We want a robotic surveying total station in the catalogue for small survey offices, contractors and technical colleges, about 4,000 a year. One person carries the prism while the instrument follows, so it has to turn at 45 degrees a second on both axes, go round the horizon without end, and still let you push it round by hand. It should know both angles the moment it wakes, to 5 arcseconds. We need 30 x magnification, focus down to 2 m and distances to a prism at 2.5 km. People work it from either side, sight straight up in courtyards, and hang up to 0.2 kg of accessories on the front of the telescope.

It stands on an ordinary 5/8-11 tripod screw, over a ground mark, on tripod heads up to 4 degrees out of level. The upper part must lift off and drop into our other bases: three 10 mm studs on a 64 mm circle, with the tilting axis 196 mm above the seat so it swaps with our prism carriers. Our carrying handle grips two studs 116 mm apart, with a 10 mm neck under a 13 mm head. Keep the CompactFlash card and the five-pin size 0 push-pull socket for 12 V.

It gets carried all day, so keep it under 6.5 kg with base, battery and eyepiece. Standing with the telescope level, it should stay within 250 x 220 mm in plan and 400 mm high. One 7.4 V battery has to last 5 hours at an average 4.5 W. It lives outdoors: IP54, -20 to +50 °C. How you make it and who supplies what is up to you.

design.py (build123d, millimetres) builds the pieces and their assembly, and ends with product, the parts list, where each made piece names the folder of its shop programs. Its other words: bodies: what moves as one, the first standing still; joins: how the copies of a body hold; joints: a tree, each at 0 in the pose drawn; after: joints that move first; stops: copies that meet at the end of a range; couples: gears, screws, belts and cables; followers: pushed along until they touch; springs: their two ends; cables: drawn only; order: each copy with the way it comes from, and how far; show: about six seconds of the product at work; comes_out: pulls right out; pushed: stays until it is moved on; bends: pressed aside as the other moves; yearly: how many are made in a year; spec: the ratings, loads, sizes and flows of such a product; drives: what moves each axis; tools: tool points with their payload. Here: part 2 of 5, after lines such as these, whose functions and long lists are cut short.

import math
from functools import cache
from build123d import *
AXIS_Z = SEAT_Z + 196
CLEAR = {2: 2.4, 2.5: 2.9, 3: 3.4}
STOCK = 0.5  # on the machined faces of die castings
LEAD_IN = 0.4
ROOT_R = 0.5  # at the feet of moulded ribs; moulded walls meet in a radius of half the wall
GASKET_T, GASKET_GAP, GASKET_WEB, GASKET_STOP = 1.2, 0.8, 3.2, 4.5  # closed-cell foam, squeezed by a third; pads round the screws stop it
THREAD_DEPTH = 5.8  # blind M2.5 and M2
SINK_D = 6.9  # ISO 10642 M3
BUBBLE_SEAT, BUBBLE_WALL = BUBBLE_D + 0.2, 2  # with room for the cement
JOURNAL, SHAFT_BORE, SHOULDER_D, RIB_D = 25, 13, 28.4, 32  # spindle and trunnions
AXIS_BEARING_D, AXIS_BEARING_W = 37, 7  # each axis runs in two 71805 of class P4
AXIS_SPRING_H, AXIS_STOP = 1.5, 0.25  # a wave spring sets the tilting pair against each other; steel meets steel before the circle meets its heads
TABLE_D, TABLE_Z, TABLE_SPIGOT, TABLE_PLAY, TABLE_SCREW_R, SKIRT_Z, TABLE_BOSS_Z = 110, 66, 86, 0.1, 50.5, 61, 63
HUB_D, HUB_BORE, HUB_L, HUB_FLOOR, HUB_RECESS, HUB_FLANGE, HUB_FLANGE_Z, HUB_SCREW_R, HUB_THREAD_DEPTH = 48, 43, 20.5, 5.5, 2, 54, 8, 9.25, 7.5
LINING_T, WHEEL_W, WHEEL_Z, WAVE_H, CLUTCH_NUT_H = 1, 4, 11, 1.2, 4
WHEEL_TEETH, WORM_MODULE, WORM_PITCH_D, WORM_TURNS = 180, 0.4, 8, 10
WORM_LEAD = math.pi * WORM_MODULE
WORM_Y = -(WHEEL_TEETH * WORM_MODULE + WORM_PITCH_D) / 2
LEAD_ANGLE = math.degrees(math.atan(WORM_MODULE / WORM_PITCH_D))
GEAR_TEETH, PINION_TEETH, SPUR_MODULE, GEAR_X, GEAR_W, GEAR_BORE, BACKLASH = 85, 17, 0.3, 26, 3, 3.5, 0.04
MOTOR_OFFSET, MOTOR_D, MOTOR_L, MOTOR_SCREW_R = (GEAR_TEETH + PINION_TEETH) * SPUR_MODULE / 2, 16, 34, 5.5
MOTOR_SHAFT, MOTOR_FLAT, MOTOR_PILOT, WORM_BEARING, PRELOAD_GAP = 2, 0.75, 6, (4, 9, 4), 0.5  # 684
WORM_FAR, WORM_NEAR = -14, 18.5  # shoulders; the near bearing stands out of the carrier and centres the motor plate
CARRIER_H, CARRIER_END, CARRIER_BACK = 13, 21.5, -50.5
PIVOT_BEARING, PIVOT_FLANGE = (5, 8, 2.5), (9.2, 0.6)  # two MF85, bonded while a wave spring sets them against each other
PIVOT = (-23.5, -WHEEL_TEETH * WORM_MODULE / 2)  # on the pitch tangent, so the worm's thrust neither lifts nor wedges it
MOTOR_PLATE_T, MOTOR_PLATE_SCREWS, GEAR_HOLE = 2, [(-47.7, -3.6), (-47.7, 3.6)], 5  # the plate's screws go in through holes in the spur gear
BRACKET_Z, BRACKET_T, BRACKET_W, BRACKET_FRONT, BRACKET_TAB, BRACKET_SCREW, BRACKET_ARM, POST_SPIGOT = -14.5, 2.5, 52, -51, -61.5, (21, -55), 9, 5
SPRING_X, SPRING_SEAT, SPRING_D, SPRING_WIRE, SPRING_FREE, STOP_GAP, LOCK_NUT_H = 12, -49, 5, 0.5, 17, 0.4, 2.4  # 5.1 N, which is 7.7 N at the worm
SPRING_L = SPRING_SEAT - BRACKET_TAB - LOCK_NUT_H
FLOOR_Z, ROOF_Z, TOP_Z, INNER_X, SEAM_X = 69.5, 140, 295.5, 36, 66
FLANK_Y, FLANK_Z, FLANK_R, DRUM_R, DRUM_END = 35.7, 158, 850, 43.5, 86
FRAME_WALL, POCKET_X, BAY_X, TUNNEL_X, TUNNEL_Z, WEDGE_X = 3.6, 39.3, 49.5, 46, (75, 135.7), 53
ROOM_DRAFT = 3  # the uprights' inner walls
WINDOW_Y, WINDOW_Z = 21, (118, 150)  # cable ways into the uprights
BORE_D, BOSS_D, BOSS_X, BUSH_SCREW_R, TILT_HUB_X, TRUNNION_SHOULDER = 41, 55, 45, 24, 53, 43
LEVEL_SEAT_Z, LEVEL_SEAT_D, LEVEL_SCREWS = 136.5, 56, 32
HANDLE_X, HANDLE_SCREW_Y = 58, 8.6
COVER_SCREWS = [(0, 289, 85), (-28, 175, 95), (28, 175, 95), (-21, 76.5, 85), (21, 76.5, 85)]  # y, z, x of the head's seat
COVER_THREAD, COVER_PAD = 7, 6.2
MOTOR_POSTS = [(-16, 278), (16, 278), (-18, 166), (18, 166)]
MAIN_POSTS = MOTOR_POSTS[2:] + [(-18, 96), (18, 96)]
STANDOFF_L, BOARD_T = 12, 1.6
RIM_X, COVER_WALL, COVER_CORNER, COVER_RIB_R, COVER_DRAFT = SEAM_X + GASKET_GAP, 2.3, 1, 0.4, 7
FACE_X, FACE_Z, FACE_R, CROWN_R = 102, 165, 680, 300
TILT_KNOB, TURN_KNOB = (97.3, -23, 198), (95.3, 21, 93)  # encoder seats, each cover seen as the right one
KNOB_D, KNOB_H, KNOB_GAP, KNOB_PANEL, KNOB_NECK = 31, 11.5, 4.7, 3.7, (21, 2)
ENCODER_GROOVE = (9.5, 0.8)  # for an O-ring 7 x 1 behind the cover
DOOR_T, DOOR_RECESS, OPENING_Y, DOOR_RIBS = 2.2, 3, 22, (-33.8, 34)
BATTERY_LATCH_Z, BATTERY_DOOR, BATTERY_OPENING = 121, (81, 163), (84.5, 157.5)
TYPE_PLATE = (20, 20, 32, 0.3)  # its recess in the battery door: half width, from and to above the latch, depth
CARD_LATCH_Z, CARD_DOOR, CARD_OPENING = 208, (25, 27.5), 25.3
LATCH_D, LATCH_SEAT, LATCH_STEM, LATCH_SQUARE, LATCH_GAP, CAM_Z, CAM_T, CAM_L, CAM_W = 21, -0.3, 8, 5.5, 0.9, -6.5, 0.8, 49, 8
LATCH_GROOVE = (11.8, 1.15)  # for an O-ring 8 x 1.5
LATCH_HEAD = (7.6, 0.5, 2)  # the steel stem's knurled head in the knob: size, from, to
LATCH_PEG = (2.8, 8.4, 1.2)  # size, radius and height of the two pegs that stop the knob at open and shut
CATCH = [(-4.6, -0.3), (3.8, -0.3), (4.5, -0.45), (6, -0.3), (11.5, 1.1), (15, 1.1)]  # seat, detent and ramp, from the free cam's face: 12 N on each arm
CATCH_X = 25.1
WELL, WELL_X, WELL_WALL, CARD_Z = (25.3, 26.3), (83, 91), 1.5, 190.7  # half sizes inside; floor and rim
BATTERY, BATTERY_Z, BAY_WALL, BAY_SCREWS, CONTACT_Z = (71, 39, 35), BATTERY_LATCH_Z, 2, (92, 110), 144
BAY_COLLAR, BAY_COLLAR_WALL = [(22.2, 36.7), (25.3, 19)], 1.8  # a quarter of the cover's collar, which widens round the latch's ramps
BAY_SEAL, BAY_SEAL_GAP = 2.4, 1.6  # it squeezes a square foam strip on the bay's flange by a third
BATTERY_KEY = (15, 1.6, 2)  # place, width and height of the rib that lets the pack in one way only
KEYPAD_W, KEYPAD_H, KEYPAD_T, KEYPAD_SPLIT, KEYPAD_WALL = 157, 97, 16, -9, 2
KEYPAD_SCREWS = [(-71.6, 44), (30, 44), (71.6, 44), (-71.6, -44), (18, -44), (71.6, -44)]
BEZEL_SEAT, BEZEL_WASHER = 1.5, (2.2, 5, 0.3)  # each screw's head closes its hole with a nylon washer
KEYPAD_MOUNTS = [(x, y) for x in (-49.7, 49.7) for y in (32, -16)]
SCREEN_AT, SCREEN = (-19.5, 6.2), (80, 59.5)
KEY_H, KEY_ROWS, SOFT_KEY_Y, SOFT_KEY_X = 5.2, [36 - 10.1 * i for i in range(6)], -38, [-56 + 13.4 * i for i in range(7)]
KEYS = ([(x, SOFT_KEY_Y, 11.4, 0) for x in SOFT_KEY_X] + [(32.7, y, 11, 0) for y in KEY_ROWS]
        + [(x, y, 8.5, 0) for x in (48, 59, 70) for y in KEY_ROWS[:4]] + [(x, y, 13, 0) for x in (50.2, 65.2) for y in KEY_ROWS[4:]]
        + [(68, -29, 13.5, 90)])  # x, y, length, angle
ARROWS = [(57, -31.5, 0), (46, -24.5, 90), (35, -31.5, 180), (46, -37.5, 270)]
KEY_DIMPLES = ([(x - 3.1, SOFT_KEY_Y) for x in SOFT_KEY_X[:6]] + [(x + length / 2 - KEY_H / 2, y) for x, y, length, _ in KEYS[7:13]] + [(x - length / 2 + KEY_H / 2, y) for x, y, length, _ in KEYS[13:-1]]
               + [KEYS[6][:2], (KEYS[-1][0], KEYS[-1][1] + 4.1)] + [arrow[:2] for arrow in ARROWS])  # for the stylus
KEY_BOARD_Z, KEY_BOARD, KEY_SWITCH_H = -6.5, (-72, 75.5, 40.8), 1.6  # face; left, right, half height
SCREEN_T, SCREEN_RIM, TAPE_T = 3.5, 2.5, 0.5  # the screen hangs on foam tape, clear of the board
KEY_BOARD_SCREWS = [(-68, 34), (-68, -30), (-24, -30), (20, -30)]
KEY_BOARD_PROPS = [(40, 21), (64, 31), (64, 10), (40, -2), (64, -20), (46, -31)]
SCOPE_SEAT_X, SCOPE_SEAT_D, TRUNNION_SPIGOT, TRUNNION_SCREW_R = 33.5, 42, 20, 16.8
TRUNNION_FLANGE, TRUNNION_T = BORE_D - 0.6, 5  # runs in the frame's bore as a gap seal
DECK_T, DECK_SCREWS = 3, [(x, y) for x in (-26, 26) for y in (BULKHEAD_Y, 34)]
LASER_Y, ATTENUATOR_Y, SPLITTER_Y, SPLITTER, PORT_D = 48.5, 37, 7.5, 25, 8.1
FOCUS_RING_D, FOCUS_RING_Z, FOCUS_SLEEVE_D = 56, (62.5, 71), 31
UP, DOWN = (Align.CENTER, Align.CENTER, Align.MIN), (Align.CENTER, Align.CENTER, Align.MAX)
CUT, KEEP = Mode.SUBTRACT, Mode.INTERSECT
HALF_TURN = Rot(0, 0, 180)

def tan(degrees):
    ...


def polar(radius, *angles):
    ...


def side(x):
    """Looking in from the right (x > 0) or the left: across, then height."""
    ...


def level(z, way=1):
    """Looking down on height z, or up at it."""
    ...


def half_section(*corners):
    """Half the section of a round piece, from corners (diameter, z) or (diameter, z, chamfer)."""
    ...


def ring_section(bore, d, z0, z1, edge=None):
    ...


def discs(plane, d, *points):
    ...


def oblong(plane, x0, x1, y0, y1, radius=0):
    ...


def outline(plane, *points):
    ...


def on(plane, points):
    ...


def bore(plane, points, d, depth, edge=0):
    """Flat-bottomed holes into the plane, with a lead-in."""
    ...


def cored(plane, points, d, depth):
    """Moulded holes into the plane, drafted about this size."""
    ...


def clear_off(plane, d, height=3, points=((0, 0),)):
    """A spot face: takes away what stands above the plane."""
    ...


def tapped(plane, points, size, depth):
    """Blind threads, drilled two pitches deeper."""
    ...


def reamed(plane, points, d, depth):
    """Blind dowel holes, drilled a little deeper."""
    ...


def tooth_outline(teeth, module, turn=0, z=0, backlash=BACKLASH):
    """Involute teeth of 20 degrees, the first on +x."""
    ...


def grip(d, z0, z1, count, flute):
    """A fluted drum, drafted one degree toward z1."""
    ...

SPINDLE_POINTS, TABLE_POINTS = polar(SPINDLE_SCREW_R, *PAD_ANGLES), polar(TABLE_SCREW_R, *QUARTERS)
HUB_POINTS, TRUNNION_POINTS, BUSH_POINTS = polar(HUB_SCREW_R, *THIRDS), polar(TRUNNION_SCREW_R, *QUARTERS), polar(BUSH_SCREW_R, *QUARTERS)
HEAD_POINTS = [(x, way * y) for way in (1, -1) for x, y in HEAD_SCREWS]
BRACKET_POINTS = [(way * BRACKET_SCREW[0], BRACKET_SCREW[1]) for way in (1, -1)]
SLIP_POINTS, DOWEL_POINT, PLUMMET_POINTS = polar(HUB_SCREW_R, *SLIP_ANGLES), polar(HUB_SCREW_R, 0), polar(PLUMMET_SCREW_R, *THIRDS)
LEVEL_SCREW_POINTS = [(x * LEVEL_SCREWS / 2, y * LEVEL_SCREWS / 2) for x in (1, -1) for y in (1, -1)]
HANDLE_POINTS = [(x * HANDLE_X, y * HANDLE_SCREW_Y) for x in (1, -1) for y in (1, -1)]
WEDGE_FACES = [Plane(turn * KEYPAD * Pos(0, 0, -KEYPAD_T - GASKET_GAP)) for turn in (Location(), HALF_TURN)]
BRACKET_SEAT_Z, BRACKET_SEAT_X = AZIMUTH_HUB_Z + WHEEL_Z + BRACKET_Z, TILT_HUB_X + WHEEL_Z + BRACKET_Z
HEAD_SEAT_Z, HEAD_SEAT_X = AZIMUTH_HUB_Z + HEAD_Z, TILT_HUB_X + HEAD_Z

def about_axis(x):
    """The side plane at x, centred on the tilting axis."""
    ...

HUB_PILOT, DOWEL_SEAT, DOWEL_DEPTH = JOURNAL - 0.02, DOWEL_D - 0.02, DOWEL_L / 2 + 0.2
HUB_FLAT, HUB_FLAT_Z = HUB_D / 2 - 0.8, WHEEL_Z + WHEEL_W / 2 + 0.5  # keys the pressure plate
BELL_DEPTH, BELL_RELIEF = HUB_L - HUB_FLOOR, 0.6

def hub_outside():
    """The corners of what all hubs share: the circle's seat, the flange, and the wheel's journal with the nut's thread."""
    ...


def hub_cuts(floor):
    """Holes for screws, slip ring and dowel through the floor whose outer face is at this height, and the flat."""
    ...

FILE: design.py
def azimuth_hub_blank():
    with BuildPart() as blank:
        revolve(half_section((HUB_BORE, 0.5, 0.5), *hub_outside(), (SHAFT_BORE, HUB_L, 0.3), (SHAFT_BORE, BELL_DEPTH + HUB_RECESS), (JOURNAL, BELL_DEPTH + HUB_RECESS), (JOURNAL, BELL_DEPTH, 0.3),
                             (HUB_BORE, BELL_DEPTH)), Axis.Z)
    return blank.part


def make_azimuth_hub():
    with BuildPart() as hub:  # a bell over the sleeve; it bears on the upper bearing's inner ring only
        add(azimuth_hub_blank())
        revolve(ring_section(SHOULDER_D, HUB_BORE, BELL_DEPTH, BELL_DEPTH + BELL_RELIEF), Axis.Z, mode=CUT)
        hub_cuts(HUB_L)
    return hub.part


def make_worm_wheel():
    twist = math.degrees(WHEEL_W / 2 * tan(LEAD_ANGLE) / (WHEEL_TEETH * WORM_MODULE / 2))
    with BuildPart() as wheel:  # no backlash: the mesh spring holds the worm on both flanks
        loft([tooth_outline(WHEEL_TEETH, WORM_MODULE, way * twist, way * WHEEL_W / 2, 0) for way in (-1, 1)], ruled=True)
        revolve(half_section((0, -WHEEL_W / 2), (HUB_D + 0.05, -WHEEL_W / 2), (HUB_D + 0.05, WHEEL_W / 2), (0, WHEEL_W / 2)), Axis.Z, mode=CUT)
    return wheel.part


def make_clutch_lining():
    with BuildPart() as lining:
        revolve(ring_section(HUB_D + 0.3, HUB_FLANGE, 0, LINING_T), Axis.Z)
    return lining.part


def make_pressure_plate():
    with BuildPart() as plate:
        with BuildSketch():
            Circle(HUB_FLANGE / 2)
            Circle(HUB_D / 2 + 0.15, mode=CUT)
            add(oblong(Plane.XY, -8, 8, -HUB_D / 2 - 1, -HUB_FLAT - 0.15))
        extrude(amount=LINING_T)
    return plate.part


SPANNER_POINTS, CLUTCH_NUT_D = polar(26.6, 0, 180), 58
NUT_LOCK_PLANE = Plane((0, CLUTCH_NUT_D / 2, CLUTCH_NUT_H / 2), (1, 0, 0), (0, 1, 0))


def make_clutch_nut():
    with BuildPart() as nut:  # M48 x 1, turned by a pin spanner
        revolve(half_section((HUB_D, 0), (CLUTCH_NUT_D, 0, 0.3), (CLUTCH_NUT_D, CLUTCH_NUT_H, 0.3), (HUB_D, CLUTCH_NUT_H)), Axis.Z)
        bore(level(CLUTCH_NUT_H), SPANNER_POINTS, 2.5, CLUTCH_NUT_H)
        bore(NUT_LOCK_PLANE, [(0, 0)], 2, 6.5)
    return nut.part


WORM_D, WORM_L, WORM_NECK = WORM_PITCH_D + 2 * WORM_MODULE, 10, 5.4
WORM_ROOT = WORM_PITCH_D - 2.5 * WORM_MODULE
WORM_TIP = WORM_LEAD / 2 - 2.5 * WORM_MODULE * tan(20)  # width of the groove's floor


def worm_blank():
    journal, end = WORM_BEARING[0], WORM_FAR - WORM_BEARING[2]
    with BuildPart() as blank:
        revolve(half_section((0, end), (journal, end, 0.3), (journal, WORM_FAR), (WORM_NECK, WORM_FAR), (WORM_NECK, -WORM_L / 2), (WORM_D, -WORM_L / 2, 0.8), (WORM_D, WORM_L / 2, 0.8),
                             (WORM_NECK, WORM_L / 2), (WORM_NECK, WORM_NEAR), (journal, WORM_NEAR), (journal, GEAR_X), (GEAR_BORE + 0.02, GEAR_X), (GEAR_BORE + 0.02, GEAR_X + GEAR_W, 0.3), (0, GEAR_X + GEAR_W)), Axis.Z)
    return blank.part


def make_worm():
    over = WORM_D / 2 + 0.1
    mouth = WORM_TIP / 2 + (over - WORM_ROOT / 2) * tan(20)
    with BuildPart() as groove:
        with BuildLine() as turn:
            Helix(WORM_LEAD, WORM_LEAD, WORM_PITCH_D / 2)
        sweep(outline(Plane.XZ, (WORM_ROOT / 2, -WORM_TIP / 2), (over, -mouth), (over, mouth), (WORM_ROOT / 2, WORM_TIP / 2)), turn.line, is_frenet=True)
    with BuildPart() as worm:  # single start, right-handed
        add(worm_blank(), rotation=(0, 0, 45))
        for k in range(WORM_TURNS):
            add(groove.part.moved(Pos(0, 0, (k - WORM_TURNS // 2) * WORM_LEAD)), mode=CUT)
    return worm.part


GEAR_HOLES = [(way * z, way * (WORM_Y - y)) for way in (1, -1) for y, z in MOTOR_PLATE_SCREWS]  # the second pair keeps the gear in balance


def make_spur_gear():
    with BuildPart() as gear:
        extrude(tooth_outline(GEAR_TEETH, SPUR_MODULE), GEAR_W)
        bore(level(GEAR_W), [(0, 0)], GEAR_BORE, GEAR_W)
        bore(level(GEAR_W), GEAR_HOLES, GEAR_HOLE, GEAR_W)
    return gear.part


def pinion_bore():
    """The motor's shaft with its flat, and room for the retaining compound."""
    with BuildSketch() as hole:
        Circle(MOTOR_SHAFT / 2 + 0.02)
        with Locations((MOTOR_FLAT + 0.02, 0)):
            Rectangle(1, MOTOR_SHAFT, align=(Align.MIN, Align.CENTER), mode=CUT)
    return hole.sketch


def make_pinion():
    with BuildPart() as pinion:
        extrude(tooth_outline(PINION_TEETH, SPUR_MODULE), GEAR_W + 0.6)
        extrude(pinion_bore(), GEAR_W + 0.6, mode=CUT)
    return pinion.part


CARRIER_PLANE = Plane((CARRIER_END, 0, 0), (0, 1, 0), (1, 0, 0))
SPRING_PLANE = Plane((SPRING_X, SPRING_SEAT, 0), (1, 0, 0), (0, -1, 0))


@cache
def carrier_casting():
    front, back, lug = WORM_Y + 6, WORM_Y - 5.5, WORM_NEAR - 2.5
    with BuildPart() as carrier:
        with BuildSketch() as plan:
            Polygon((PIVOT[0] + 3, CARRIER_BACK), (CARRIER_END + STOCK, CARRIER_BACK), (CARRIER_END + STOCK, front), (lug, front), (lug, back), (WORM_FAR, back), (WORM_FAR, front),
                    (PIVOT[0], front), (PIVOT[0], WORM_Y), align=None)
            fillet(plan.vertices().filter_by(lambda v: abs(v.Y - back) < 0.01), 1)
        extrude(amount=CARRIER_H / 2, both=True, taper=2)
        extrude(discs(Plane.XY, PIVOT_BEARING[1] + 3.4, PIVOT), CARRIER_H / 2, both=True, taper=2)
        for way in (1, -1):
            extrude(discs(level(way * CARRIER_H / 2, -way), PIVOT_BEARING[1] - 0.4, (PIVOT[0], -way * PIVOT[1])), CARRIER_H / 2, taper=2, mode=CUT)
    return carrier.part


CARRIER_BORE, PIVOT_SEAT = CARRIER_END - WORM_FAR + WORM_BEARING[2] + PRELOAD_GAP, PIVOT_BEARING[1] + 0.02


def make_worm_carrier():
    with BuildPart() as carrier:
        add(carrier_casting())
        split(bisect_by=CARRIER_PLANE, keep=Keep.BOTTOM)
        bore(CARRIER_PLANE, [(WORM_Y, 0)], WORM_BEARING[1], CARRIER_BORE, 0.3)
        tapped(CARRIER_PLANE, MOTOR_PLATE_SCREWS, 2, 4.6)
        bore(level(CARRIER_H / 2), [PIVOT], PIVOT_SEAT, CARRIER_H, 0.15)
        clear_off(SPRING_PLANE, SPRING_D + 0.3)
    return carrier.part


MOTOR_SCREW_POINTS = [(WORM_Y + way * MOTOR_SCREW_R, MOTOR_OFFSET) for way in (1, -1)]
BEARING_PROUD = WORM_NEAR + WORM_BEARING[2] - CARRIER_END


def motor_plate_outline():
    with BuildSketch() as sketch:
        Polygon((CARRIER_BACK, -6.5), (WORM_Y + 6, -6.5), (WORM_Y + 9.5, MOTOR_OFFSET + 6), (WORM_Y - 9.5, MOTOR_OFFSET + 6), (CARRIER_BACK, 6.5), align=None)
        fillet(sketch.vertices(), 2)
        with Locations((WORM_Y, 0)):
            Circle(3.5, mode=CUT)
        with Locations(*MOTOR_SCREW_POINTS, *MOTOR_PLATE_SCREWS):
            Circle(CLEAR[2] / 2, mode=CUT)
    return sketch.sketch


def make_motor_plate():
    with BuildPart() as plate:  # its two seats, bored at one setting, fix the gears' centres
        extrude(motor_plate_outline(), MOTOR_PLATE_T)
        bore(level(0, -1), [(WORM_Y, 0)], WORM_BEARING[1], BEARING_PROUD)
        bore(level(MOTOR_PLATE_T), [(WORM_Y, MOTOR_OFFSET)], MOTOR_PILOT, MOTOR_PLATE_T)
    return plate.part


BRACKET_TAB_W, BRACKET_TAB_H = 33, 19


def bracket_foot(hand):
    """The part that lies on the frame, with the arm for the pivot."""
    x = hand * PIVOT[0]
    with BuildSketch() as foot:
        add(oblong(Plane.XY, -BRACKET_W / 2, BRACKET_W / 2, BRACKET_TAB + BRACKET_T, BRACKET_FRONT, 2))
        add(oblong(Plane.XY, x - BRACKET_ARM / 2, x + BRACKET_ARM / 2, BRACKET_TAB + BRACKET_T, PIVOT[1] + BRACKET_ARM / 2, 3))
        with Locations(*BRACKET_POINTS):
            Circle(CLEAR[3] / 2, mode=CUT)
    return foot.sketch


def bracket_tab(hand):
    return Plane((hand * SPRING_X, BRACKET_TAB, -BRACKET_Z), (1, 0, 0), (0, 1, 0))


def drive_bracket(hand):
    with BuildPart() as bracket:  # z = 0 on the frame
        with BuildSketch(Plane.YZ) as section:
            back = BRACKET_TAB - BRACKET_T
            Polygon((BRACKET_FRONT, 0), (BRACKET_FRONT, BRACKET_T), (BRACKET_TAB, BRACKET_T), (BRACKET_TAB, BRACKET_TAB_H), (back, BRACKET_TAB_H), (back, 0), align=None)
            fillet(section.vertices().sort_by_distance((back, 0))[0], 2 * BRACKET_T)
            fillet(section.vertices().sort_by_distance((BRACKET_TAB, BRACKET_T))[0], BRACKET_T)
        extrude(amount=BRACKET_TAB_W / 2, both=True)
        extrude(bracket_foot(hand), BRACKET_T)
        bore(level(BRACKET_T), [(hand * PIVOT[0], PIVOT[1])], POST_SPIGOT, BRACKET_T)
        bore(bracket_tab(hand), [(0, 0)], 3, BRACKET_T)
    return bracket.part


def make_azimuth_bracket():
    return drive_bracket(1)


def make_elevation_bracket():
    return drive_bracket(-1)


POST_TOP, POST_D, PIVOT_COLLAR_H, PIVOT_COLLAR_D, PIVOT_NOSE = CARRIER_H / 2 + PIVOT_FLANGE[1], PIVOT_BEARING[0] - 0.02, 1.2, 9, 6
POST_SHOULDER = -POST_TOP - PIVOT_COLLAR_H - PRELOAD_GAP


def make_pivot_post():
    spigot, foot, pilot = POST_SPIGOT + 0.02, BRACKET_Z + BRACKET_T, POST_SHOULDER + PRELOAD_GAP / 2
    with BuildPart() as post:
        revolve(half_section((0, BRACKET_Z + 0.1), (spigot, BRACKET_Z + 0.1, 0.3), (spigot, foot), (PIVOT_COLLAR_D, foot), (PIVOT_COLLAR_D, POST_SHOULDER), (6.9, POST_SHOULDER), (6.9, pilot), (POST_D, pilot),
                             (POST_D, POST_TOP, 0.3), (0, POST_TOP)), Axis.Z)
        tapped(level(POST_TOP), [(0, 0)], 3, 6.5)
    return post.part


def make_pivot_collar():
    hole = PIVOT_BEARING[0] + 0.1
    with BuildPart() as collar:  # brings the spring's force onto the inner ring
        revolve(half_section((hole, 0), (PIVOT_COLLAR_D, 0), (PIVOT_COLLAR_D, PIVOT_COLLAR_H - 0.4), (PIVOT_NOSE, PIVOT_COLLAR_H - 0.4), (PIVOT_NOSE, PIVOT_COLLAR_H), (hole, PIVOT_COLLAR_H)), Axis.Z)
    return collar.part


def make_mesh_spring():
    with BuildPart() as spring:
        revolve(ring_section(SPRING_D - 2 * SPRING_WIRE, SPRING_D, 0, SPRING_L), Axis.Z)
    return spring.part


# ---------------------------------------------------------------- alidade

def flanks(x, inset):
    """An upright seen from the side: two long arcs, run on past its ends."""
    arc = [(FLANK_Y - FLANK_R + math.sqrt((FLANK_R - inset) ** 2 - (z - FLANK_Z) ** 2), z) for z in (FLOOR_Z - 20, FLANK_Z, TOP_Z + 20)]
    far = [(-y, z) for y, z in arc]
    with BuildSketch(side(x)) as sketch:
        with BuildLine():
            ThreePointArc(*arc)
            Line(arc[2], far[2])
            ThreePointArc(*far[::-1])
            Line(far[0], arc[0])
        make_face()
    return sketch.sketch


def across(y, x, z0, z1, radius=0):
    """A section square to y, centred in x."""
    return oblong(Plane.XZ.offset(-y), -x, x, z0, z1, radius)


def from_parting(x, z0, z1, draft, radius=0, reach=90):
    """A bar along y that is drafted each way from the die's parting; a negative draft widens it."""
    step = reach * tan(draft)
    with BuildPart() as bar:
        ends = [across(way * reach, x - step, z0 + step, z1 - step, radius) for way in (-1, 1)]
        loft([ends[0], across(0, x, z0, z1, radius), ends[1]], ruled=True)
    return bar.part


@cache
def upright_skin():
    mouth, depth = SEAM_X + STOCK, SEAM_X + STOCK - INNER_X + 0.3
    with BuildPart() as drum:
        extrude(discs(about_axis(mouth), 2 * DRUM_R), -depth, taper=3)
        fillet(drum.edges().group_by(Axis.X)[0], 5)
    with BuildPart() as upright:
        extrude(flanks(mouth, 0), -depth, taper=3)
        fillet(upright.edges().group_by(Axis.X)[0].filter_by(GeomType.LINE, reverse=True), 3.5)
        add(drum.part)
        extrude(outline(Plane.XY, (0, -50), (INNER_X + 50 * tan(1), -50), (INNER_X, 0), (INNER_X + 50 * tan(1), 50), (0, 50)), 400, mode=CUT)
    return upright.part


@cache
def upright_room(wall=FRAME_WALL):
    """What a side core leaves hollow."""
    mouth, depth = SEAM_X + STOCK, SEAM_X + STOCK - POCKET_X
    with BuildPart() as room:
        extrude(flanks(mouth, wall), -depth, taper=ROOM_DRAFT)
        extrude(discs(about_axis(mouth), 2 * (DRUM_R - wall)), -depth, taper=ROOM_DRAFT)
        with BuildPart(mode=KEEP):
            extrude(oblong(side(mouth), -60, 60, ROOF_Z, TOP_Z - 3.8), -depth, taper=1.5)
            extrude(oblong(side(mouth), -59, 59, FLOOR_Z + 4, ROOF_Z + 9), BAY_X - mouth, taper=2)
            extrude(oblong(side(mouth), -WINDOW_Y, WINDOW_Y, *WINDOW_Z, 4), -depth, taper=3)
    return room.part


@cache
def tunnel():
    return from_parting(TUNNEL_X, *TUNNEL_Z, -1, 3)


@cache
def frame_casting():
    with BuildPart() as base:
        add(from_parting(WEDGE_X + 0.6, FLOOR_Z - 9, ROOF_Z, 1, 4))
        for face in WEDGE_FACES:
            split(bisect_by=face, keep=Keep.BOTTOM)
    with BuildPart() as frame:
        add([upright_skin(), upright_skin().moved(HALF_TURN), base.part])
        for way in (1, -1):  # blends at the foot of the gap
            blend = lambda y, sunk: outline(Plane.XZ.offset(-y), *[(way * (INNER_X + x + sunk), ROOF_Z + z - sunk) for x, z in ((-7, -1), (-2.5, 1), (-1, 2.5), (1, 7), (1, -1))])
            loft([blend(-29, 0.5), blend(0, 0), blend(29, 0.5)], ruled=True)
        add(from_parting(80, FLOOR_Z - 1.3, TOP_Z + 0.9, 0.7), mode=KEEP)
        add([upright_room(), upright_room().moved(HALF_TURN)], mode=CUT)
        for way, posts in ((1, MOTOR_POSTS), (-1, MAIN_POSTS)):
            post = lambda points, d, x: extrude(discs(side(way * (x + STOCK)), d, *points), POCKET_X - 1 - x - STOCK, taper=-1.2)
            post([(0, AXIS_Z)], BOSS_D, BOSS_X)
            post([p[:2] for p in COVER_SCREWS], 7, SEAM_X)
            for y, z, _ in COVER_SCREWS:  # each tied to the wall
                rib = (y - 3, y + 3, z, TOP_Z - 2) if z > AXIS_Z else (y - 3, y + 3, FLOOR_Z + 2, z) if z < ROOF_Z else (*sorted((y, math.copysign(FLANK_Y - 3, y))), z - 3, z + 3)
                extrude(oblong(side(way * (SEAM_X + STOCK)), *rib), POCKET_X - 1 - SEAM_X - STOCK, taper=-1.2)
            post(posts, 6, SEAM_X)
            post(*(([(y, AXIS_Z + z) for y, z in BRACKET_POINTS], 7.4, BRACKET_SEAT_X) if way > 0 else ([(y, AXIS_Z + z) for y, z in HEAD_POINTS], 6, HEAD_SEAT_X)))
            extrude(discs(about_axis(way * (BOSS_X + 1)), BORE_D - 0.8), -12, taper=2, mode=CUT)
        add(tunnel(), mode=CUT)
    return frame.part


BRACKET_FLAT = (BRACKET_ARM / 2 - PIVOT[0], PIVOT[1] + BRACKET_ARM / 2 + 1, 12)  # half width, inner end, cutter


def make_frame():
    with BuildPart() as frame:
        add(frame_casting())
        extrude(oblong(level(FLOOR_Z), -SEAM_X, SEAM_X, -90, 90), TOP_Z - FLOOR_Z, mode=KEEP)
        bore(level(FLOOR_Z, -1), [(0, 0)], TABLE_SPIGOT, 8, LEAD_IN)
        bore(level(FLOOR_Z, -1), TABLE_POINTS, 3, 7)
        clear_off(level(LEVEL_SEAT_Z, -1), LEVEL_SEAT_D)
        bore(level(ROOF_Z + 1), [(0, 0)], BUBBLE_SEAT, 6)
        with on(level(ROOF_Z - 0.2), LEVEL_SCREW_POINTS):
            CounterSinkHole(CLEAR[3] / 2, SINK_D / 2, 5, 90)
        bore(level(TOP_Z), HANDLE_POINTS, 2, 6)
        with BuildSketch(Plane.XZ.offset(-BRACKET_FLAT[1])):
            with Locations((0, BRACKET_SEAT_Z + BRACKET_FLAT[2] / 2)):
                SlotCenterToCenter(2 * BRACKET_FLAT[0], BRACKET_FLAT[2])
        extrude(amount=55, mode=CUT)
        bore(level(BRACKET_SEAT_Z), BRACKET_POINTS, 3, 5)
        for way, posts in ((1, MOTOR_POSTS), (-1, MAIN_POSTS)):
            clear_off(about_axis(way * BOSS_X), BOSS_D + 1, 1)
            bore(about_axis(way * BOSS_X), [(0, 0)], BORE_D, 12, LEAD_IN)
            tapped(about_axis(way * BOSS_X), BUSH_POINTS, 2.5, THREAD_DEPTH)
            tapped(side(way * SEAM_X), COVER_SCREWS, 3, COVER_THREAD)
            tapped(side(way * SEAM_X), posts, 2.5, COVER_THREAD)
        clear_off(about_axis(BRACKET_SEAT_X), 8, 1, BRACKET_POINTS)
        tapped(about_axis(BRACKET_SEAT_X), BRACKET_POINTS, 3, COVER_THREAD)
        clear_off(about_axis(-HEAD_SEAT_X), 8, 1, HEAD_POINTS)
        tapped(about_axis(-HEAD_SEAT_X), HEAD_POINTS, 2.5, THREAD_DEPTH)
        bore(side(BAY_X), [(0, z) for z in BAY_SCREWS], 2.5, 5)
        for face in WEDGE_FACES:
            tapped(face, KEYPAD_MOUNTS, 2.5, THREAD_DEPTH)
    return frame.part


def make_handle_stud():
    with BuildPart() as stud:
        revolve(half_section((0, 0), (22, 0, 0.3), (22, 2, 0.3), (10, 2), (10, 11.5), (13, 11.5), (13, 15, 0.8), (0, 15)), Axis.Z)
        bore(level(2), [(0, HANDLE_SCREW_Y), (0, -HANDLE_SCREW_Y)], 2.2, 2)
    return stud.part


TRUNNION_END, TRUNNION_FACE = TILT_HUB_X + HUB_RECESS, SCOPE_SEAT_X + TRUNNION_T
BEARING_END = TRUNNION_SHOULDER + AXIS_BEARING_W


def make_trunnion():
    spigot = TRUNNION_SPIGOT - 0.02
    with BuildPart() as trunnion:  # z from the telescope's middle
        revolve(half_section((SHAFT_BORE, SCOPE_SEAT_X - 3.5, 0.5), (spigot, SCOPE_SEAT_X - 3.5, 0.5), (spigot, SCOPE_SEAT_X), (TRUNNION_FLANGE, SCOPE_SEAT_X, 0.3), (TRUNNION_FLANGE, TRUNNION_FACE, 0.3),
                             (SHOULDER_D, TRUNNION_FACE), (SHOULDER_D, TRUNNION_SHOULDER), (JOURNAL, TRUNNION_SHOULDER), (JOURNAL, BEARING_END), (HUB_PILOT, BEARING_END), (HUB_PILOT, TRUNNION_END, 0.5),
                             (SHAFT_BORE, TRUNNION_END, 0.3)), Axis.Z)
        bore(level(TRUNNION_FACE), TRUNNION_POINTS, CLEAR[2.5], TRUNNION_T)
        tapped(level(TRUNNION_END), HUB_POINTS, 2.5, HUB_THREAD_DEPTH)
        reamed(level(TRUNNION_END), DOWEL_POINT, DOWEL_SEAT, DOWEL_DEPTH)
    return trunnion.part


BUSH_FACE, BUSH_LIP = BOSS_X + 3, JOURNAL + 1


def trunnion_bush(floor, end, *lip):
    """Holds a ball bearing, whose outer ring looks at this floor."""
    inner = TRUNNION_SHOULDER - 1
    with BuildPart() as bush:
        revolve(half_section((AXIS_BEARING_D, inner, 0.3), (BORE_D - 0.01, inner, 0.5), (BORE_D - 0.01, BOSS_X), (BOSS_D - 0.6, BOSS_X, 0.3), (BOSS_D - 0.6, BUSH_FACE, 0.3), (BORE_D, BUSH_FACE), (BORE_D, end, 0.3),
                             *(lip or [(RIB_D, end)]), (RIB_D, floor), (AXIS_BEARING_D, floor)), Axis.Z)
        bore(level(BUSH_FACE), BUSH_POINTS, CLEAR[2.5], 3)
    return bush.part


def make_locating_bush():
    end, relief = TILT_HUB_X - AXIS_STOP, BEARING_END + 0.6
    return trunnion_bush(BEARING_END, end, (BUSH_LIP, end), (BUSH_LIP, relief), (RIB_D, relief))  # its lip stops the hub when a knock overcomes the spring


def make_floating_bush():
    return trunnion_bush(BEARING_END + AXIS_SPRING_H, BEARING_END + AXIS_SPRING_H + 1.4)

def make_focus_seal():
    with BuildPart() as seal:  # rubs on the focus ring's hub
        revolve(ring_section(FOCUS_SLEEVE_D + 1.6, 41, 0, 3), Axis.Z)
    return seal.part


def face_at(z):
    """The place on a cover's crowned face at height z: x across, y up, z out."""
    lean = math.asin((z - FACE_Z) / FACE_R)
    return Plane((FACE_X - FACE_R * (1 - math.cos(lean)), 0, z), (0, 1, 0), (math.cos(lean), 0, math.sin(lean))).location


@cache
def under_face(depth):
    """All that lies this far under the crowned face, about a point of the face."""
    sag = CROWN_R - math.sqrt((CROWN_R - depth) ** 2 - 55 ** 2)
    hinge = Axis((0, 0, -FACE_R), (1, 0, 0))
    with BuildSketch(Plane.XZ) as section:
        with BuildLine():
            ThreePointArc((-55, -sag), (0, -depth), (55, -sag))
            Polyline((55, -sag), (55, -70), (-55, -70), (-55, -sag))
        make_face()
    with BuildPart() as solid:
        loft([section.sketch.rotate(hinge, angle) for angle in range(-20, 21, 4)])
    return solid.part


@cache
def cover_skin(wall):
    """A side cover's outer form without its drum, or that form this far inside."""
    with BuildPart() as skin:
        extrude(flanks(RIM_X, wall), 45, taper=COVER_DRAFT)
        extrude(oblong(side(RIM_X), -60, 60, FLOOR_Z + wall, TOP_Z - wall), 45, taper=1, mode=KEEP)
        add(under_face(wall).moved(face_at(FACE_Z)), mode=KEEP)
        if not wall:
            fillet(skin.edges().filter_by(lambda e: e.length > 150 and e.center().X > DRUM_END), 2)
    return skin.part


@cache
def cover_body(wall, battery_side):
    """The skin with its drum, door recess, screw seats and knob pad, at this depth."""
    seat, y, z = TILT_KNOB if battery_side else TURN_KNOB
    knob = (y, z)
    half, low, high = (50, *BATTERY_DOOR) if battery_side else (CARD_DOOR[0] + 0.3, CARD_LATCH_Z - CARD_DOOR[1] - 0.5, CARD_LATCH_Z + CARD_DOOR[1] + 0.5)
    with BuildPart() as drum:
        extrude(discs(about_axis(RIM_X), 2 * (DRUM_R - wall)), DRUM_END - RIM_X - wall, taper=4)
        fillet(drum.edges().group_by(Axis.X)[-1], 3 - wall)
    with BuildPart() as recess:
        extrude(oblong(side(DRUM_END), -half - wall, half + wall, low - wall, high + wall, 3 + wall), 30)
        add(under_face(DOOR_RECESS + wall).moved(face_at(FACE_Z)), mode=CUT)
    with BuildPart() as body:
        add(cover_skin(wall))
        if battery_side or wall < COVER_WALL:
            add(recess.part, mode=CUT)
        if wall == COVER_WALL:  # the room's corners are rounded, and the step behind the card door by itself
            fillet(body.edges().filter_by(lambda e: e.center().X > RIM_X + 1), COVER_CORNER)
            if not battery_side:
                with BuildPart(mode=KEEP) as step:
                    add(under_face(wall - 0.05).moved(face_at(FACE_Z)))
                    add(recess.part, mode=CUT)
                    fillet(step.edges(Select.NEW), COVER_CORNER)
        add(drum.part)
        if not wall:  # the drum blends into the flanks
            fillet(body.edges(Select.NEW).filter_by(lambda e: e.center().X > RIM_X + 1), COVER_CORNER)
        for y, z, x in COVER_SCREWS:
            extrude(discs(side(x - wall), 6.2 + 1.5 * wall, (y, z)), 20, taper=-0.7, mode=CUT)
            if abs(y) > 25:  # these seats open to the flank
                extrude(oblong(side(x - wall), *sorted((y, 1.5 * y)), z - 3.15 - 0.75 * wall, z + 3.15 + 0.75 * wall), 20, taper=-0.7, mode=CUT)
        if wall:
            extrude(discs(side(seat - 0.8 if wall == COVER_WALL else seat + 1), 15, knob), 8, mode=CUT)
        else:
            extrude(discs(side(seat), 14.4, knob), KNOB_PANEL, taper=3)
    return body.part


def catch_rooms(battery_side, z):
    """Between the latch's two ramps and height z of the door."""
    door = face_at(BATTERY_LATCH_Z if battery_side else CARD_LATCH_Z)
    ramp = [(y, CAM_Z + above) for y, above in CATCH]
    lean = 0.25 * abs(z - CAM_Z)
    with BuildPart() as room:
        extrude(outline(Plane.YZ.offset(OPENING_Y - 1), *ramp, (ramp[-1][0] + lean, z), (ramp[0][0] - lean, z)), CATCH_X - OPENING_Y + 1, dir=(1, 0, 0))
    return [room.part.moved(door * turn) for turn in (Location(), HALF_TURN)]


def well_section(x, wall):
    return oblong(side(x), -WELL[0] - wall, WELL[0] + wall, CARD_LATCH_Z - WELL[1] - wall, CARD_LATCH_Z + WELL[1] + wall, 1.5 + wall)


def bay_collar(plane, margin, height=0):
    """The inside of the collar round the battery's opening, or this far outside it."""
    right = [(y, height + z) for y, z in [(y, -z) for y, z in BAY_COLLAR] + BAY_COLLAR[::-1]]
    with BuildSketch(plane) as sketch:
        Polygon(*right, *[(-y, z) for y, z in right[::-1]], align=None)
        fillet(sketch.vertices(), 1.5)
        if margin:
            offset(amount=margin)
    return sketch.sketch


def side_cover(battery_side):
    seat, y, z = TILT_KNOB if battery_side else TURN_KNOB
    low, high = BATTERY_OPENING if battery_side else (CARD_LATCH_Z - CARD_OPENING, CARD_LATCH_Z + CARD_OPENING)
    with BuildPart() as room:
        add(cover_body(COVER_WALL, battery_side))
        for across_y, height, x in COVER_SCREWS:  # screw bosses, each tied to the wall by a rib
            extrude(discs(side(RIM_X), COVER_PAD, (across_y, height)), x - RIM_X, taper=-0.6, mode=CUT)
            rib = (0, 4) if height > AXIS_Z else (0, -4) if height < ROOF_Z else (math.copysign(4, across_y), 0)
            with BuildSketch(side(RIM_X)):
                with Locations((across_y + 1.4 * rib[0], height + 1.4 * rib[1])):
                    Rectangle(1.5 + 1.6 * abs(rib[0]), 1.5 + 1.6 * abs(rib[1]))
            extrude(amount=x - RIM_X, taper=-0.5, mode=CUT)
            fillet(room.edges(Select.NEW).filter_by(lambda e: e.length > 10), COVER_RIB_R)
        with BuildPart(mode=CUT):
            if battery_side:  # the collar that seals on the bay
                end = side(BAY_X + BAY_H + BAY_SEAL_GAP)
                extrude(bay_collar(end, BAY_COLLAR_WALL, BATTERY_Z), 10, taper=-1)
                extrude(bay_collar(end, 0, BATTERY_Z), 10, taper=0.6, mode=CUT)
            else:  # the rim that the card well is bonded to
                extrude(well_section(WELL_X[1], WELL_WALL), 9, taper=-1)
                extrude(well_section(WELL_X[1], 0), 9, taper=1, mode=CUT)
        fillet(room.edges(Select.NEW), COVER_RIB_R)
        add(catch_rooms(battery_side, CAM_Z + 2), mode=CUT)
        add(catch_rooms(battery_side, CAM_Z - 1.5))
    with BuildPart() as cover:
        add(cover_body(0, battery_side))
        extrude(oblong(side(DRUM_END + 3), -OPENING_Y, OPENING_Y, low, high, 1.5), 15, mode=CUT)
        add(room.part, mode=CUT)
        extrude(discs(side(RIM_X), COVER_PAD, *[p[:2] for p in COVER_SCREWS]), -GASKET_GAP, taper=2)
        for screw in COVER_SCREWS:
            cored(Plane((SEAM_X, 0, 0), (0, -1, 0), (-1, 0, 0)), [(-screw[0], screw[1])], CLEAR[3] + 0.1, screw[2] - SEAM_X)
        bore(side(seat + KNOB_PANEL), [(y, z)], 7.2, 6)
        if battery_side:  # finger notches under the door's edges
            for way in (1, -1):
                extrude(oblong(side(DRUM_END + 5), *sorted((way * 30.4, way * 40)), 105, 119), 15, taper=-COVER_DRAFT, mode=CUT)
        extrude(oblong(side(seat), y - 5, y + 5, z - 5, z + 5), -2, mode=CUT)  # keys the encoder
        extrude(discs(side(seat), ENCODER_GROOVE[0], (y, z)), ENCODER_GROOVE[1], mode=CUT)
    return cover.part


def make_battery_cover():
    return side_cover(True)


def make_card_cover():
    return side_cover(False)


CARD, CARD_SOCKET = (42.8, 36.4, 3.3), (23.5, -3.2, 5.8)  # CompactFlash type I; the socket's half width, underside and top


def card_socket_section(x, margin=0):
    half, low, high = CARD_SOCKET
    return oblong(side(x), -half - margin, half + margin, CARD_Z + low - margin, CARD_Z + high + margin)


def well_body(wall):
    floor, rim = WELL_X
    with BuildPart() as body:
        extrude(well_section(rim, WELL_WALL - wall), floor + wall - rim, taper=1)
        fillet(body.edges().group_by(Axis.X)[0], 1.5 * WELL_WALL - wall)
    return body.part


def make_card_well():
    with BuildPart() as well:  # shuts the instrument off behind the card door
        add(well_body(0))
        add(well_body(WELL_WALL), mode=CUT)
        extrude(card_socket_section(WELL_X[0], 0.1), WELL_WALL, mode=CUT)
    return well.part


def cover_seam(inset):
    with BuildSketch() as seam:
        add(side(RIM_X).to_local_coords(flanks(RIM_X, inset)))
        add(oblong(Plane.XY, -60, 60, FLOOR_Z + inset, TOP_Z - inset), mode=KEEP)
        add(discs(Plane.XY, 2 * (DRUM_R - inset), (0, AXIS_Z)))
    return seam.sketch


def make_cover_gasket():
    pads = [screw[:2] for screw in COVER_SCREWS]
    with BuildPart() as gasket:  # x across, y up; self-adhesive on the cover's side, and placed by its eyes on the cover's five pads
        with BuildSketch():
            add(cover_seam(0))
            add(cover_seam(GASKET_WEB + 0.2), mode=CUT)
            add(discs(Plane.XY, COVER_PAD + 2 * GASKET_WEB, *pads))
            add(discs(Plane.XY, COVER_PAD + 0.1, *pads), mode=CUT)
        extrude(amount=GASKET_T)
    return gasket.part


def peg_tracks():
    (peg, radius, _), play = LATCH_PEG, 0.2
    short = math.degrees(play / radius)
    with BuildSketch(level(LATCH_SEAT)) as tracks:
        for start in (0, 180):
            with BuildLine(mode=Mode.PRIVATE) as arc:
                CenterArc((0, 0), radius, start + short, 90 - 2 * short)
            SlotArc(arc.line.edge(), peg + 2 * play)
    return tracks.sketch


def latch_boss():
    """The flat seat of a latch, its bearing, the O-ring's groove, the face for its wave washer, and two quarter-turn tracks for the knob's pegs."""
    extrude(discs(level(-1, -1), LATCH_D + 2), 1.9, taper=2)
    extrude(discs(level(-1, -1), 15), -CAM_Z - LATCH_GAP - 1, taper=2)
    clear_off(level(LATCH_SEAT), LATCH_D + 1)
    bore(level(0), [(0, 0)], LATCH_STEM + 0.3, 7)
    bore(level(LATCH_SEAT), [(0, 0)], *LATCH_GROOVE)
    extrude(peg_tracks(), -LATCH_PEG[2] - 0.2, mode=CUT)


def make_battery_door():
    low, high = (z - BATTERY_LATCH_Z for z in BATTERY_DOOR)
    with BuildPart() as door:
        add(cover_skin(0).moved(face_at(BATTERY_LATCH_Z).inverse()))
        extrude(oblong(level(-12), -50, 50, low + 0.1, high - 0.6), 14, mode=KEEP)
        add(under_face(DOOR_T), mode=CUT)
        with BuildPart(mode=CUT):
            extrude(oblong(level(1), -TYPE_PLATE[0], TYPE_PLATE[0], *TYPE_PLATE[1:3], 1.5), -4)
            add(under_face(TYPE_PLATE[3]), mode=CUT)
        for y in DOOR_RIBS:  # ribs set the door in its opening and hold the battery down
            extrude(oblong(level(-2.2, -1), 0.4 - OPENING_Y, OPENING_Y - 0.4, -y - 0.9, -y + 0.9), 9.2 + y * 0.065, taper=0.6)
        with BuildPart():  # and these keep its ends on the gasket
            for x in (-18.5, -9, 9, 18.5):
                extrude(oblong(level(CAM_Z + 0.4), x - 0.65, x + 0.65, *DOOR_RIBS), 5, taper=-0.6)
            add(under_face(DOOR_T - 0.5), mode=KEEP)
        ribbed = door.faces().filter_by(lambda f: f.area > 400 and f.normal_at().Z < -0.9)
        fillet(ribbed.edges().filter_by(lambda e: abs(e.center().X) < OPENING_Y and abs(e.center().Y) < DOOR_RIBS[1] + 2), ROOT_R)
        latch_boss()
    return door.part


def make_card_door():
    with BuildPart() as door:
        extrude(oblong(level(-6), -CARD_DOOR[0], CARD_DOOR[0], -CARD_DOOR[1], CARD_DOOR[1], 3), 7)
        add(under_face(0), mode=KEEP)
        add(under_face(DOOR_T), mode=CUT)
        latch_boss()
    return door.part


def door_gasket(low, high):
    """A foam strip laid round a door's opening."""
    with BuildPart() as gasket:
        for margin, mode in ((2.1, Mode.ADD), (0.3, CUT)):
            extrude(oblong(level(-8), -OPENING_Y - margin, OPENING_Y + margin, low - margin, high + margin, 1.5 + margin), 8, mode=mode)
        add(under_face(DOOR_RECESS - GASKET_T), mode=KEEP)
        add(under_face(DOOR_RECESS), mode=CUT)
    return gasket.part


def make_battery_door_gasket():
    return door_gasket(*[z - BATTERY_LATCH_Z for z in BATTERY_OPENING])


def make_card_door_gasket():
    return door_gasket(-CARD_OPENING, CARD_OPENING)


LATCH_END, LATCH_THREAD = CAM_Z - CAM_T + 0.05, 5.5


def latch_stem_blank():
    head, low, high = LATCH_HEAD
    with BuildPart() as blank:
        revolve(half_section((0, LATCH_END), (LATCH_STEM, LATCH_END), (LATCH_STEM, LATCH_SEAT), (head - 1.6, LATCH_SEAT), (head - 1.6, low), (head, low), (head, high, 0.3), (0, high)), Axis.Z)
    return blank.part


def make_latch_stem():
    with BuildPart() as stem:  # its square drives the cam
        add(latch_stem_blank())
        with BuildSketch(level(CAM_Z, -1)):
            Circle(LATCH_STEM)
            Rectangle(LATCH_SQUARE, LATCH_SQUARE, mode=CUT)
        extrude(amount=CAM_T, mode=CUT)
        tapped(level(LATCH_END, -1), [(0, 0)], 3, LATCH_THREAD)
    return stem.part


def make_latch_knob():
    with BuildPart() as knob:  # z = 0 on the door's face; moulded over its stem
        revolve(half_section((0, LATCH_SEAT), (LATCH_D, LATCH_SEAT), (LATCH_D - 0.4, 1.2), (LATCH_D - 4, 2.6), (0, 3.4)), Axis.Z)
        loft([oblong(level(2), -9, 9, -2.4, 2.4, 2), oblong(level(6), -7.6, 7.6, -1.9, 1.9, 1.6), oblong(level(11), -4, 4, -1.5, 1.5, 1.3)])
        extrude(discs(level(LATCH_SEAT, -1), LATCH_PEG[0], *polar(LATCH_PEG[1], 0, 180)), LATCH_PEG[2], taper=1)
        add(latch_stem_blank(), mode=CUT)
    return knob.part


def make_latch_cam():
    with BuildPart() as cam:  # a leaf spring
        with BuildSketch():
            SlotOverall(CAM_L, CAM_W)
            Circle(7.5)
            Rectangle(LATCH_SQUARE + 0.1, LATCH_SQUARE + 0.1, mode=CUT)
        extrude(amount=CAM_T)
    return cam.part


def make_drive_knob():
    hub, (neck, skirt), roof = 3, KNOB_NECK, KNOB_H - 2.2
    with BuildPart() as knob:
        grip(KNOB_D, skirt, KNOB_H - 1.2, 40, 1.3)
        revolve(half_section((0, KNOB_H - 1.2), (KNOB_D - 1.6, KNOB_H - 1.2), (KNOB_D - 4, KNOB_H - 0.3), (0, KNOB_H)), Axis.Z)
        revolve(half_section((0, 0), (KNOB_D - 4.6, 0), (KNOB_D - 5, roof, 0.6), (10, roof, 0.6), (9.7, hub), (0, hub)), Axis.Z, mode=CUT)
        revolve(half_section((neck - 2.6, 0), (neck, 0), (neck + 0.3, roof), (neck - 2.9, roof)), Axis.Z)
        with BuildSketch(level(hub)):  # 6 mm shaft with a flat at 4.5
            Circle(2.97)
            with Locations((0, 4.47)):
                Rectangle(7, 6, mode=CUT)
        extrude(amount=roof - hub, mode=CUT)
    return knob.part


BAY_FLOOR, BAY_H, BAY_FLANGE_R, CONTACT_BLOCK = 4.5, 38, 0.8, (9, 20)


def bay_body(wall):
    length, width = BATTERY[0] / 2 + 0.2 + BAY_WALL - wall, BATTERY[1] / 2 + 0.2 + BAY_WALL - wall
    with BuildPart() as body:
        extrude(oblong(level(wall), -width, width, -length, length, 3.5 - wall), BAY_H - wall, taper=-0.6)
        fillet(body.edges().group_by(Axis.Z)[0], 1.5 * BAY_WALL - wall)
    return body.part


def make_battery_bay():
    with BuildPart() as bay:  # z = 0 on the frame, y up
        add(bay_body(0))
        extrude(bay_collar(level(BAY_H), BAY_COLLAR_WALL + 0.6), -BAY_WALL, taper=1)
        fillet(bay.faces().filter_by(Plane.XY).sort_by(Axis.Z)[1].inner_wires().edges(), BAY_FLANGE_R)
        add(bay_body(BAY_WALL), mode=CUT)
        for x in (-14, 14):  # rails keep the battery off the screw heads
            extrude(oblong(level(1), x - 0.8, x + 0.8, -32, 32), BAY_FLOOR - 1, taper=1)
        fillet(bay.faces().filter_by(Plane.XY).sort_by(Axis.Z)[1].inner_wires().edges(), ROOT_R)
        y, width, height = BATTERY_KEY
        extrude(oblong(level(BAY_H), BATTERY[1] / 2 - height + 0.4, BATTERY[1] / 2 + 1, y - width / 2 + 0.3, y + width / 2 - 0.3), 1 - BAY_H, taper=-0.5)
        bore(level(BAY_WALL), [(0, z - BATTERY_Z) for z in BAY_SCREWS], CLEAR[2.5], BAY_WALL)
        with Locations((0, CONTACT_Z - BATTERY_Z)):
            Box(CONTACT_BLOCK[1] + 0.1, CONTACT_BLOCK[0] + 0.1, 2 * BAY_WALL, mode=CUT)
    return bay.part


def make_bay_seal():
    spare = (BAY_SEAL - BAY_COLLAR_WALL) / 2
    with BuildPart() as seal:
        extrude(bay_collar(Plane.XY, BAY_COLLAR_WALL + spare) - bay_collar(Plane.XY, -spare), BAY_SEAL)
    return seal.part


# ---------------------------------------------------------------- keypad

def key_shapes(z, gap):
    with BuildSketch(level(z)) as keys:
        for x, y, length, angle in KEYS:
            with Locations((x, y)):
                SlotOverall(length + 2 * gap, KEY_H + 2 * gap, rotation=angle)
        for x, y, angle in ARROWS:
            with BuildSketch(mode=Mode.PRIVATE) as arrow:
                RegularPolygon(5.4 + 2 * gap, 3)
                fillet(arrow.vertices(), 1 + gap)
            add(arrow.sketch.moved(Pos(x, y) * Rot(0, 0, angle)))
    return keys.sketch


KEY_POINTS, KEYPAD_SCREWS_BELOW = [k[:2] for k in KEYS + ARROWS], [(x, -y) for x, y in KEYPAD_SCREWS]


def keypad_body(wall, z):
    """The bezel (z = 0) or the back (z = -KEYPAD_T), from the joint between them."""
    with BuildPart() as body:
        plane = level(KEYPAD_SPLIT, 1 if z > KEYPAD_SPLIT else -1)
        extrude(oblong(plane, wall - KEYPAD_W / 2, KEYPAD_W / 2 - wall, wall - KEYPAD_H / 2, KEYPAD_H / 2 - wall, 4 - wall), abs(z - KEYPAD_SPLIT) - wall, taper=2)
        fillet(body.edges().group_by(Axis.Z)[-1 if z > KEYPAD_SPLIT else 0], 0.5 if wall else 1.5)
    return body.part


LAP_H, LAP_INSET, LAP_PLAY = 1.2, (1.1, 2.2), 0.15  # the back's lip stands inside the bezel's rim and squeezes a foam strip


def keypad_frame(inset, z=KEYPAD_SPLIT):
    return oblong(level(z), inset - KEYPAD_W / 2, KEYPAD_W / 2 - inset, inset - KEYPAD_H / 2, KEYPAD_H / 2 - inset, 4 - inset)


def make_keypad_bezel():
    x, y = SCREEN_AT
    with BuildPart() as bezel:
        add(keypad_body(0, 0))
        add(keypad_body(KEYPAD_WALL, 0), mode=CUT)
        extrude(discs(level(KEYPAD_SPLIT), 5.6, *KEYPAD_SCREWS), -KEYPAD_SPLIT - 1, taper=-1)
        extrude(discs(level(-3.4), 7, *KEYPAD_SCREWS), 2)
        extrude(keypad_frame(LAP_INSET[0] - LAP_PLAY) - keypad_frame(LAP_INSET[1] + LAP_PLAY), LAP_H + GASKET_GAP, taper=2, mode=CUT)
        extrude(discs(level(-KEYPAD_WALL, -1), 5, *[(x, -y) for x, y in KEY_BOARD_SCREWS]), -KEYPAD_WALL - KEY_BOARD_Z, taper=1)
        cored(level(KEY_BOARD_Z, -1), [(x, -y) for x, y in KEY_BOARD_SCREWS], 1.7, 5.5)
        extrude(oblong(level(-KEYPAD_WALL), x - SCREEN[0] / 2, x + SCREEN[0] / 2, y - SCREEN[1] / 2, y + SCREEN[1] / 2, 1.5), KEYPAD_WALL, taper=-20, mode=CUT)
        extrude(key_shapes(0, 0.25), -KEYPAD_WALL, mode=CUT)
        bore(level(0), KEYPAD_SCREWS, BEZEL_WASHER[1] + 0.2, BEZEL_SEAT + BEZEL_WASHER[2])
        cored(level(KEYPAD_SPLIT, -1), KEYPAD_SCREWS_BELOW, 2.5, -KEYPAD_SPLIT)
        with Locations(*[(key + 2, SOFT_KEY_Y + 8.5) for key in SOFT_KEY_X[:6]]):  # lines from the soft keys to the screen
            Box(0.9, 8, 0.3, align=UP)
    return bezel.part


KEYPAD_PORT = (-34, 6, -4, 26)  # for the loom and its plug


def make_keypad_back():
    floor, under = KEYPAD_WALL - KEYPAD_T, KEY_BOARD_Z - BOARD_T
    with BuildPart() as room:
        extrude(keypad_frame(LAP_INSET[1], KEYPAD_SPLIT + LAP_H), floor - KEYPAD_SPLIT - LAP_H, taper=2)
        fillet(room.edges().group_by(Axis.Z)[0], 0.5)
    with BuildPart() as back:
        add(keypad_body(0, -KEYPAD_T))
        extrude(keypad_frame(LAP_INSET[0]), LAP_H, taper=2)
        add(room.part, mode=CUT)
        extrude(discs(level(floor - 0.5), 5.8, *KEYPAD_SCREWS), KEYPAD_SPLIT - floor + 0.5, taper=1)
        extrude(discs(level(floor), 2.6, *KEY_BOARD_PROPS), under - floor, taper=1)
        cored(level(KEYPAD_SPLIT), KEYPAD_SCREWS, 1.7, 6.1)
        extrude(discs(level(-KEYPAD_T), GASKET_STOP, *KEYPAD_MOUNTS), -GASKET_GAP, taper=2)
        bore(level(floor), KEYPAD_MOUNTS, CLEAR[2.5], KEYPAD_WALL + GASKET_GAP)
        extrude(oblong(level(floor), *KEYPAD_PORT, 3), -KEYPAD_WALL, mode=CUT)
    return back.part


KEY_SHEET, KEY_RIM, KEY_FIELD_FOOT, KEY_GAP = 0.8, 0.9, (66, -44.5), 0.4


def key_field(z, inset):
    """The mat's outline: round the keys, clear of the screen and the bezel's screws."""
    (step, bottom), right, top = KEY_FIELD_FOOT, KEY_BOARD[1] + 0.2, KEY_BOARD[2] - 0.4
    with BuildSketch(level(z)) as field:
        add(oblong(Plane.XY, inset - step + 1, step - inset, bottom + inset, SOFT_KEY_Y + 5.4 - inset))
        add(oblong(Plane.XY, 24 + inset, right - inset, inset - top, top - inset))
        with Locations(KEYPAD_SCREWS[4]):
            Circle(3.5 + inset, mode=CUT)
    return field.sketch


def make_key_mat():
    under = -KEYPAD_WALL - KEY_SHEET
    with BuildPart() as mat:  # a thin sheet that the keys flex; its rim, squeezed between board and bezel, seals it
        extrude(key_field(under, 0), KEY_SHEET)
        extrude(key_shapes(-KEYPAD_WALL, 0), KEYPAD_WALL + 1)
        chamfer(mat.edges().group_by(Axis.Z)[-1], 0.5)
        with on(level(1), KEY_DIMPLES):
            Cone(0.7, 1.4, 0.6, align=DOWN, mode=CUT)
        extrude(key_field(under, 0) - key_field(under, KEY_RIM), KEY_BOARD_Z - 0.4 - under)
        extrude(discs(level(under), 2.4, *KEY_POINTS), KEY_BOARD_Z + KEY_SWITCH_H + KEY_GAP - under)
    return mat.part


def make_keypad_seal():
    with BuildPart() as seal:
        extrude(keypad_frame(LAP_INSET[0] - 0.05, 0) - keypad_frame(LAP_INSET[1] + 0.05, 0), GASKET_T)
    return seal.part


def make_screen_tape():
    with BuildPart() as tape:
        Box(SCREEN[0] + 2 * SCREEN_RIM, SCREEN[1] + 2 * SCREEN_RIM, TAPE_T, align=DOWN)
        Box(*SCREEN, TAPE_T, align=DOWN, mode=CUT)
    return tape.part


def make_keypad_gasket():
    with BuildPart() as gasket:
        with BuildSketch():
            add(oblong(Plane.XY, -52, 52, -29.8, 46, 3))
            add(oblong(Plane.XY, -47.5, 47.5, -26.2, 42.4, 2), mode=CUT)
            with Locations(*KEYPAD_MOUNTS):
                Circle(GASKET_STOP / 2 + GASKET_WEB)
                Circle(GASKET_STOP / 2, mode=CUT)
        extrude(amount=GASKET_T)
    return gasket.part


# ---------------------------------------------------------------- circuit boards

MAIN_OUTLINE = [(-23, 82), (23, 82), (23, 179), (-23, 179)]
MOTOR_OUTLINE = [(-22, 161), (-13, 161), (-13, 171), (13, 171), (13, 161), (22, 161), (22, 266), (20, 283), (-20, 283), (-22, 266)]  # with a notch for the looms
KEY_OUTLINE = [(KEY_BOARD[0], -KEY_BOARD[2]), (KEY_BOARD[1], -KEY_BOARD[2]), (KEY_BOARD[1], KEY_BOARD[2]), (KEY_BOARD[0], KEY_BOARD[2])]
for left, right in ((KEYPAD_SCREWS[4][0] + 3.3, KEY_FIELD_FOOT[0]), (-KEY_FIELD_FOOT[0], KEYPAD_SCREWS[4][0] - 3.3)):  # ledges under the mat's rim
    KEY_OUTLINE[1:1] = [(left, -KEY_BOARD[2]), (left, KEY_FIELD_FOOT[1]), (right, KEY_FIELD_FOOT[1]), (right, -KEY_BOARD[2])]
RANGING_OUTLINE = [(29.6, -44), (29.6, 17), (21, 17), (21, 26), (29.6, 26), (29.6, 39)]  # with a notch each side for the leads
RANGING_OUTLINE += [(-x, y) for x, y in RANGING_OUTLINE[::-1]]
RANGING_SLOT = (28, 17)  # for the receiver and its screws
SLIP_STUB_D = 6


def bare_board(corners, screws, hole=2.7):
    extrude(outline(Plane.XY, *corners), BOARD_T)
    bore(level(BOARD_T), screws, hole, BOARD_T)


def make_main_board():
    with BuildPart() as board:
        bare_board(MAIN_OUTLINE, MAIN_POSTS)
    return board.part


def make_motor_board():
    with BuildPart() as board:
        bare_board(MOTOR_OUTLINE, MOTOR_POSTS)
    return board.part


def make_keypad_board():
    with BuildPart() as board:
        bare_board(KEY_OUTLINE, KEY_BOARD_SCREWS)
    return board.part


def make_ranging_board():
    with BuildPart() as board:
        bare_board(RANGING_OUTLINE, DECK_SCREWS)
        with BuildSketch(), Locations((0, SPLITTER_Y)):
            SlotOverall(*RANGING_SLOT)
        extrude(amount=BOARD_T, mode=CUT)
    return board.part


# ---------------------------------------------------------------- telescope

def scope_end(y):
    """Looking at the objective's end (y > 0) or at the eyepiece's."""
    return Plane((0, y, 0), (-math.copysign(1, y), 0, 0), (0, math.copysign(1, y), 0))
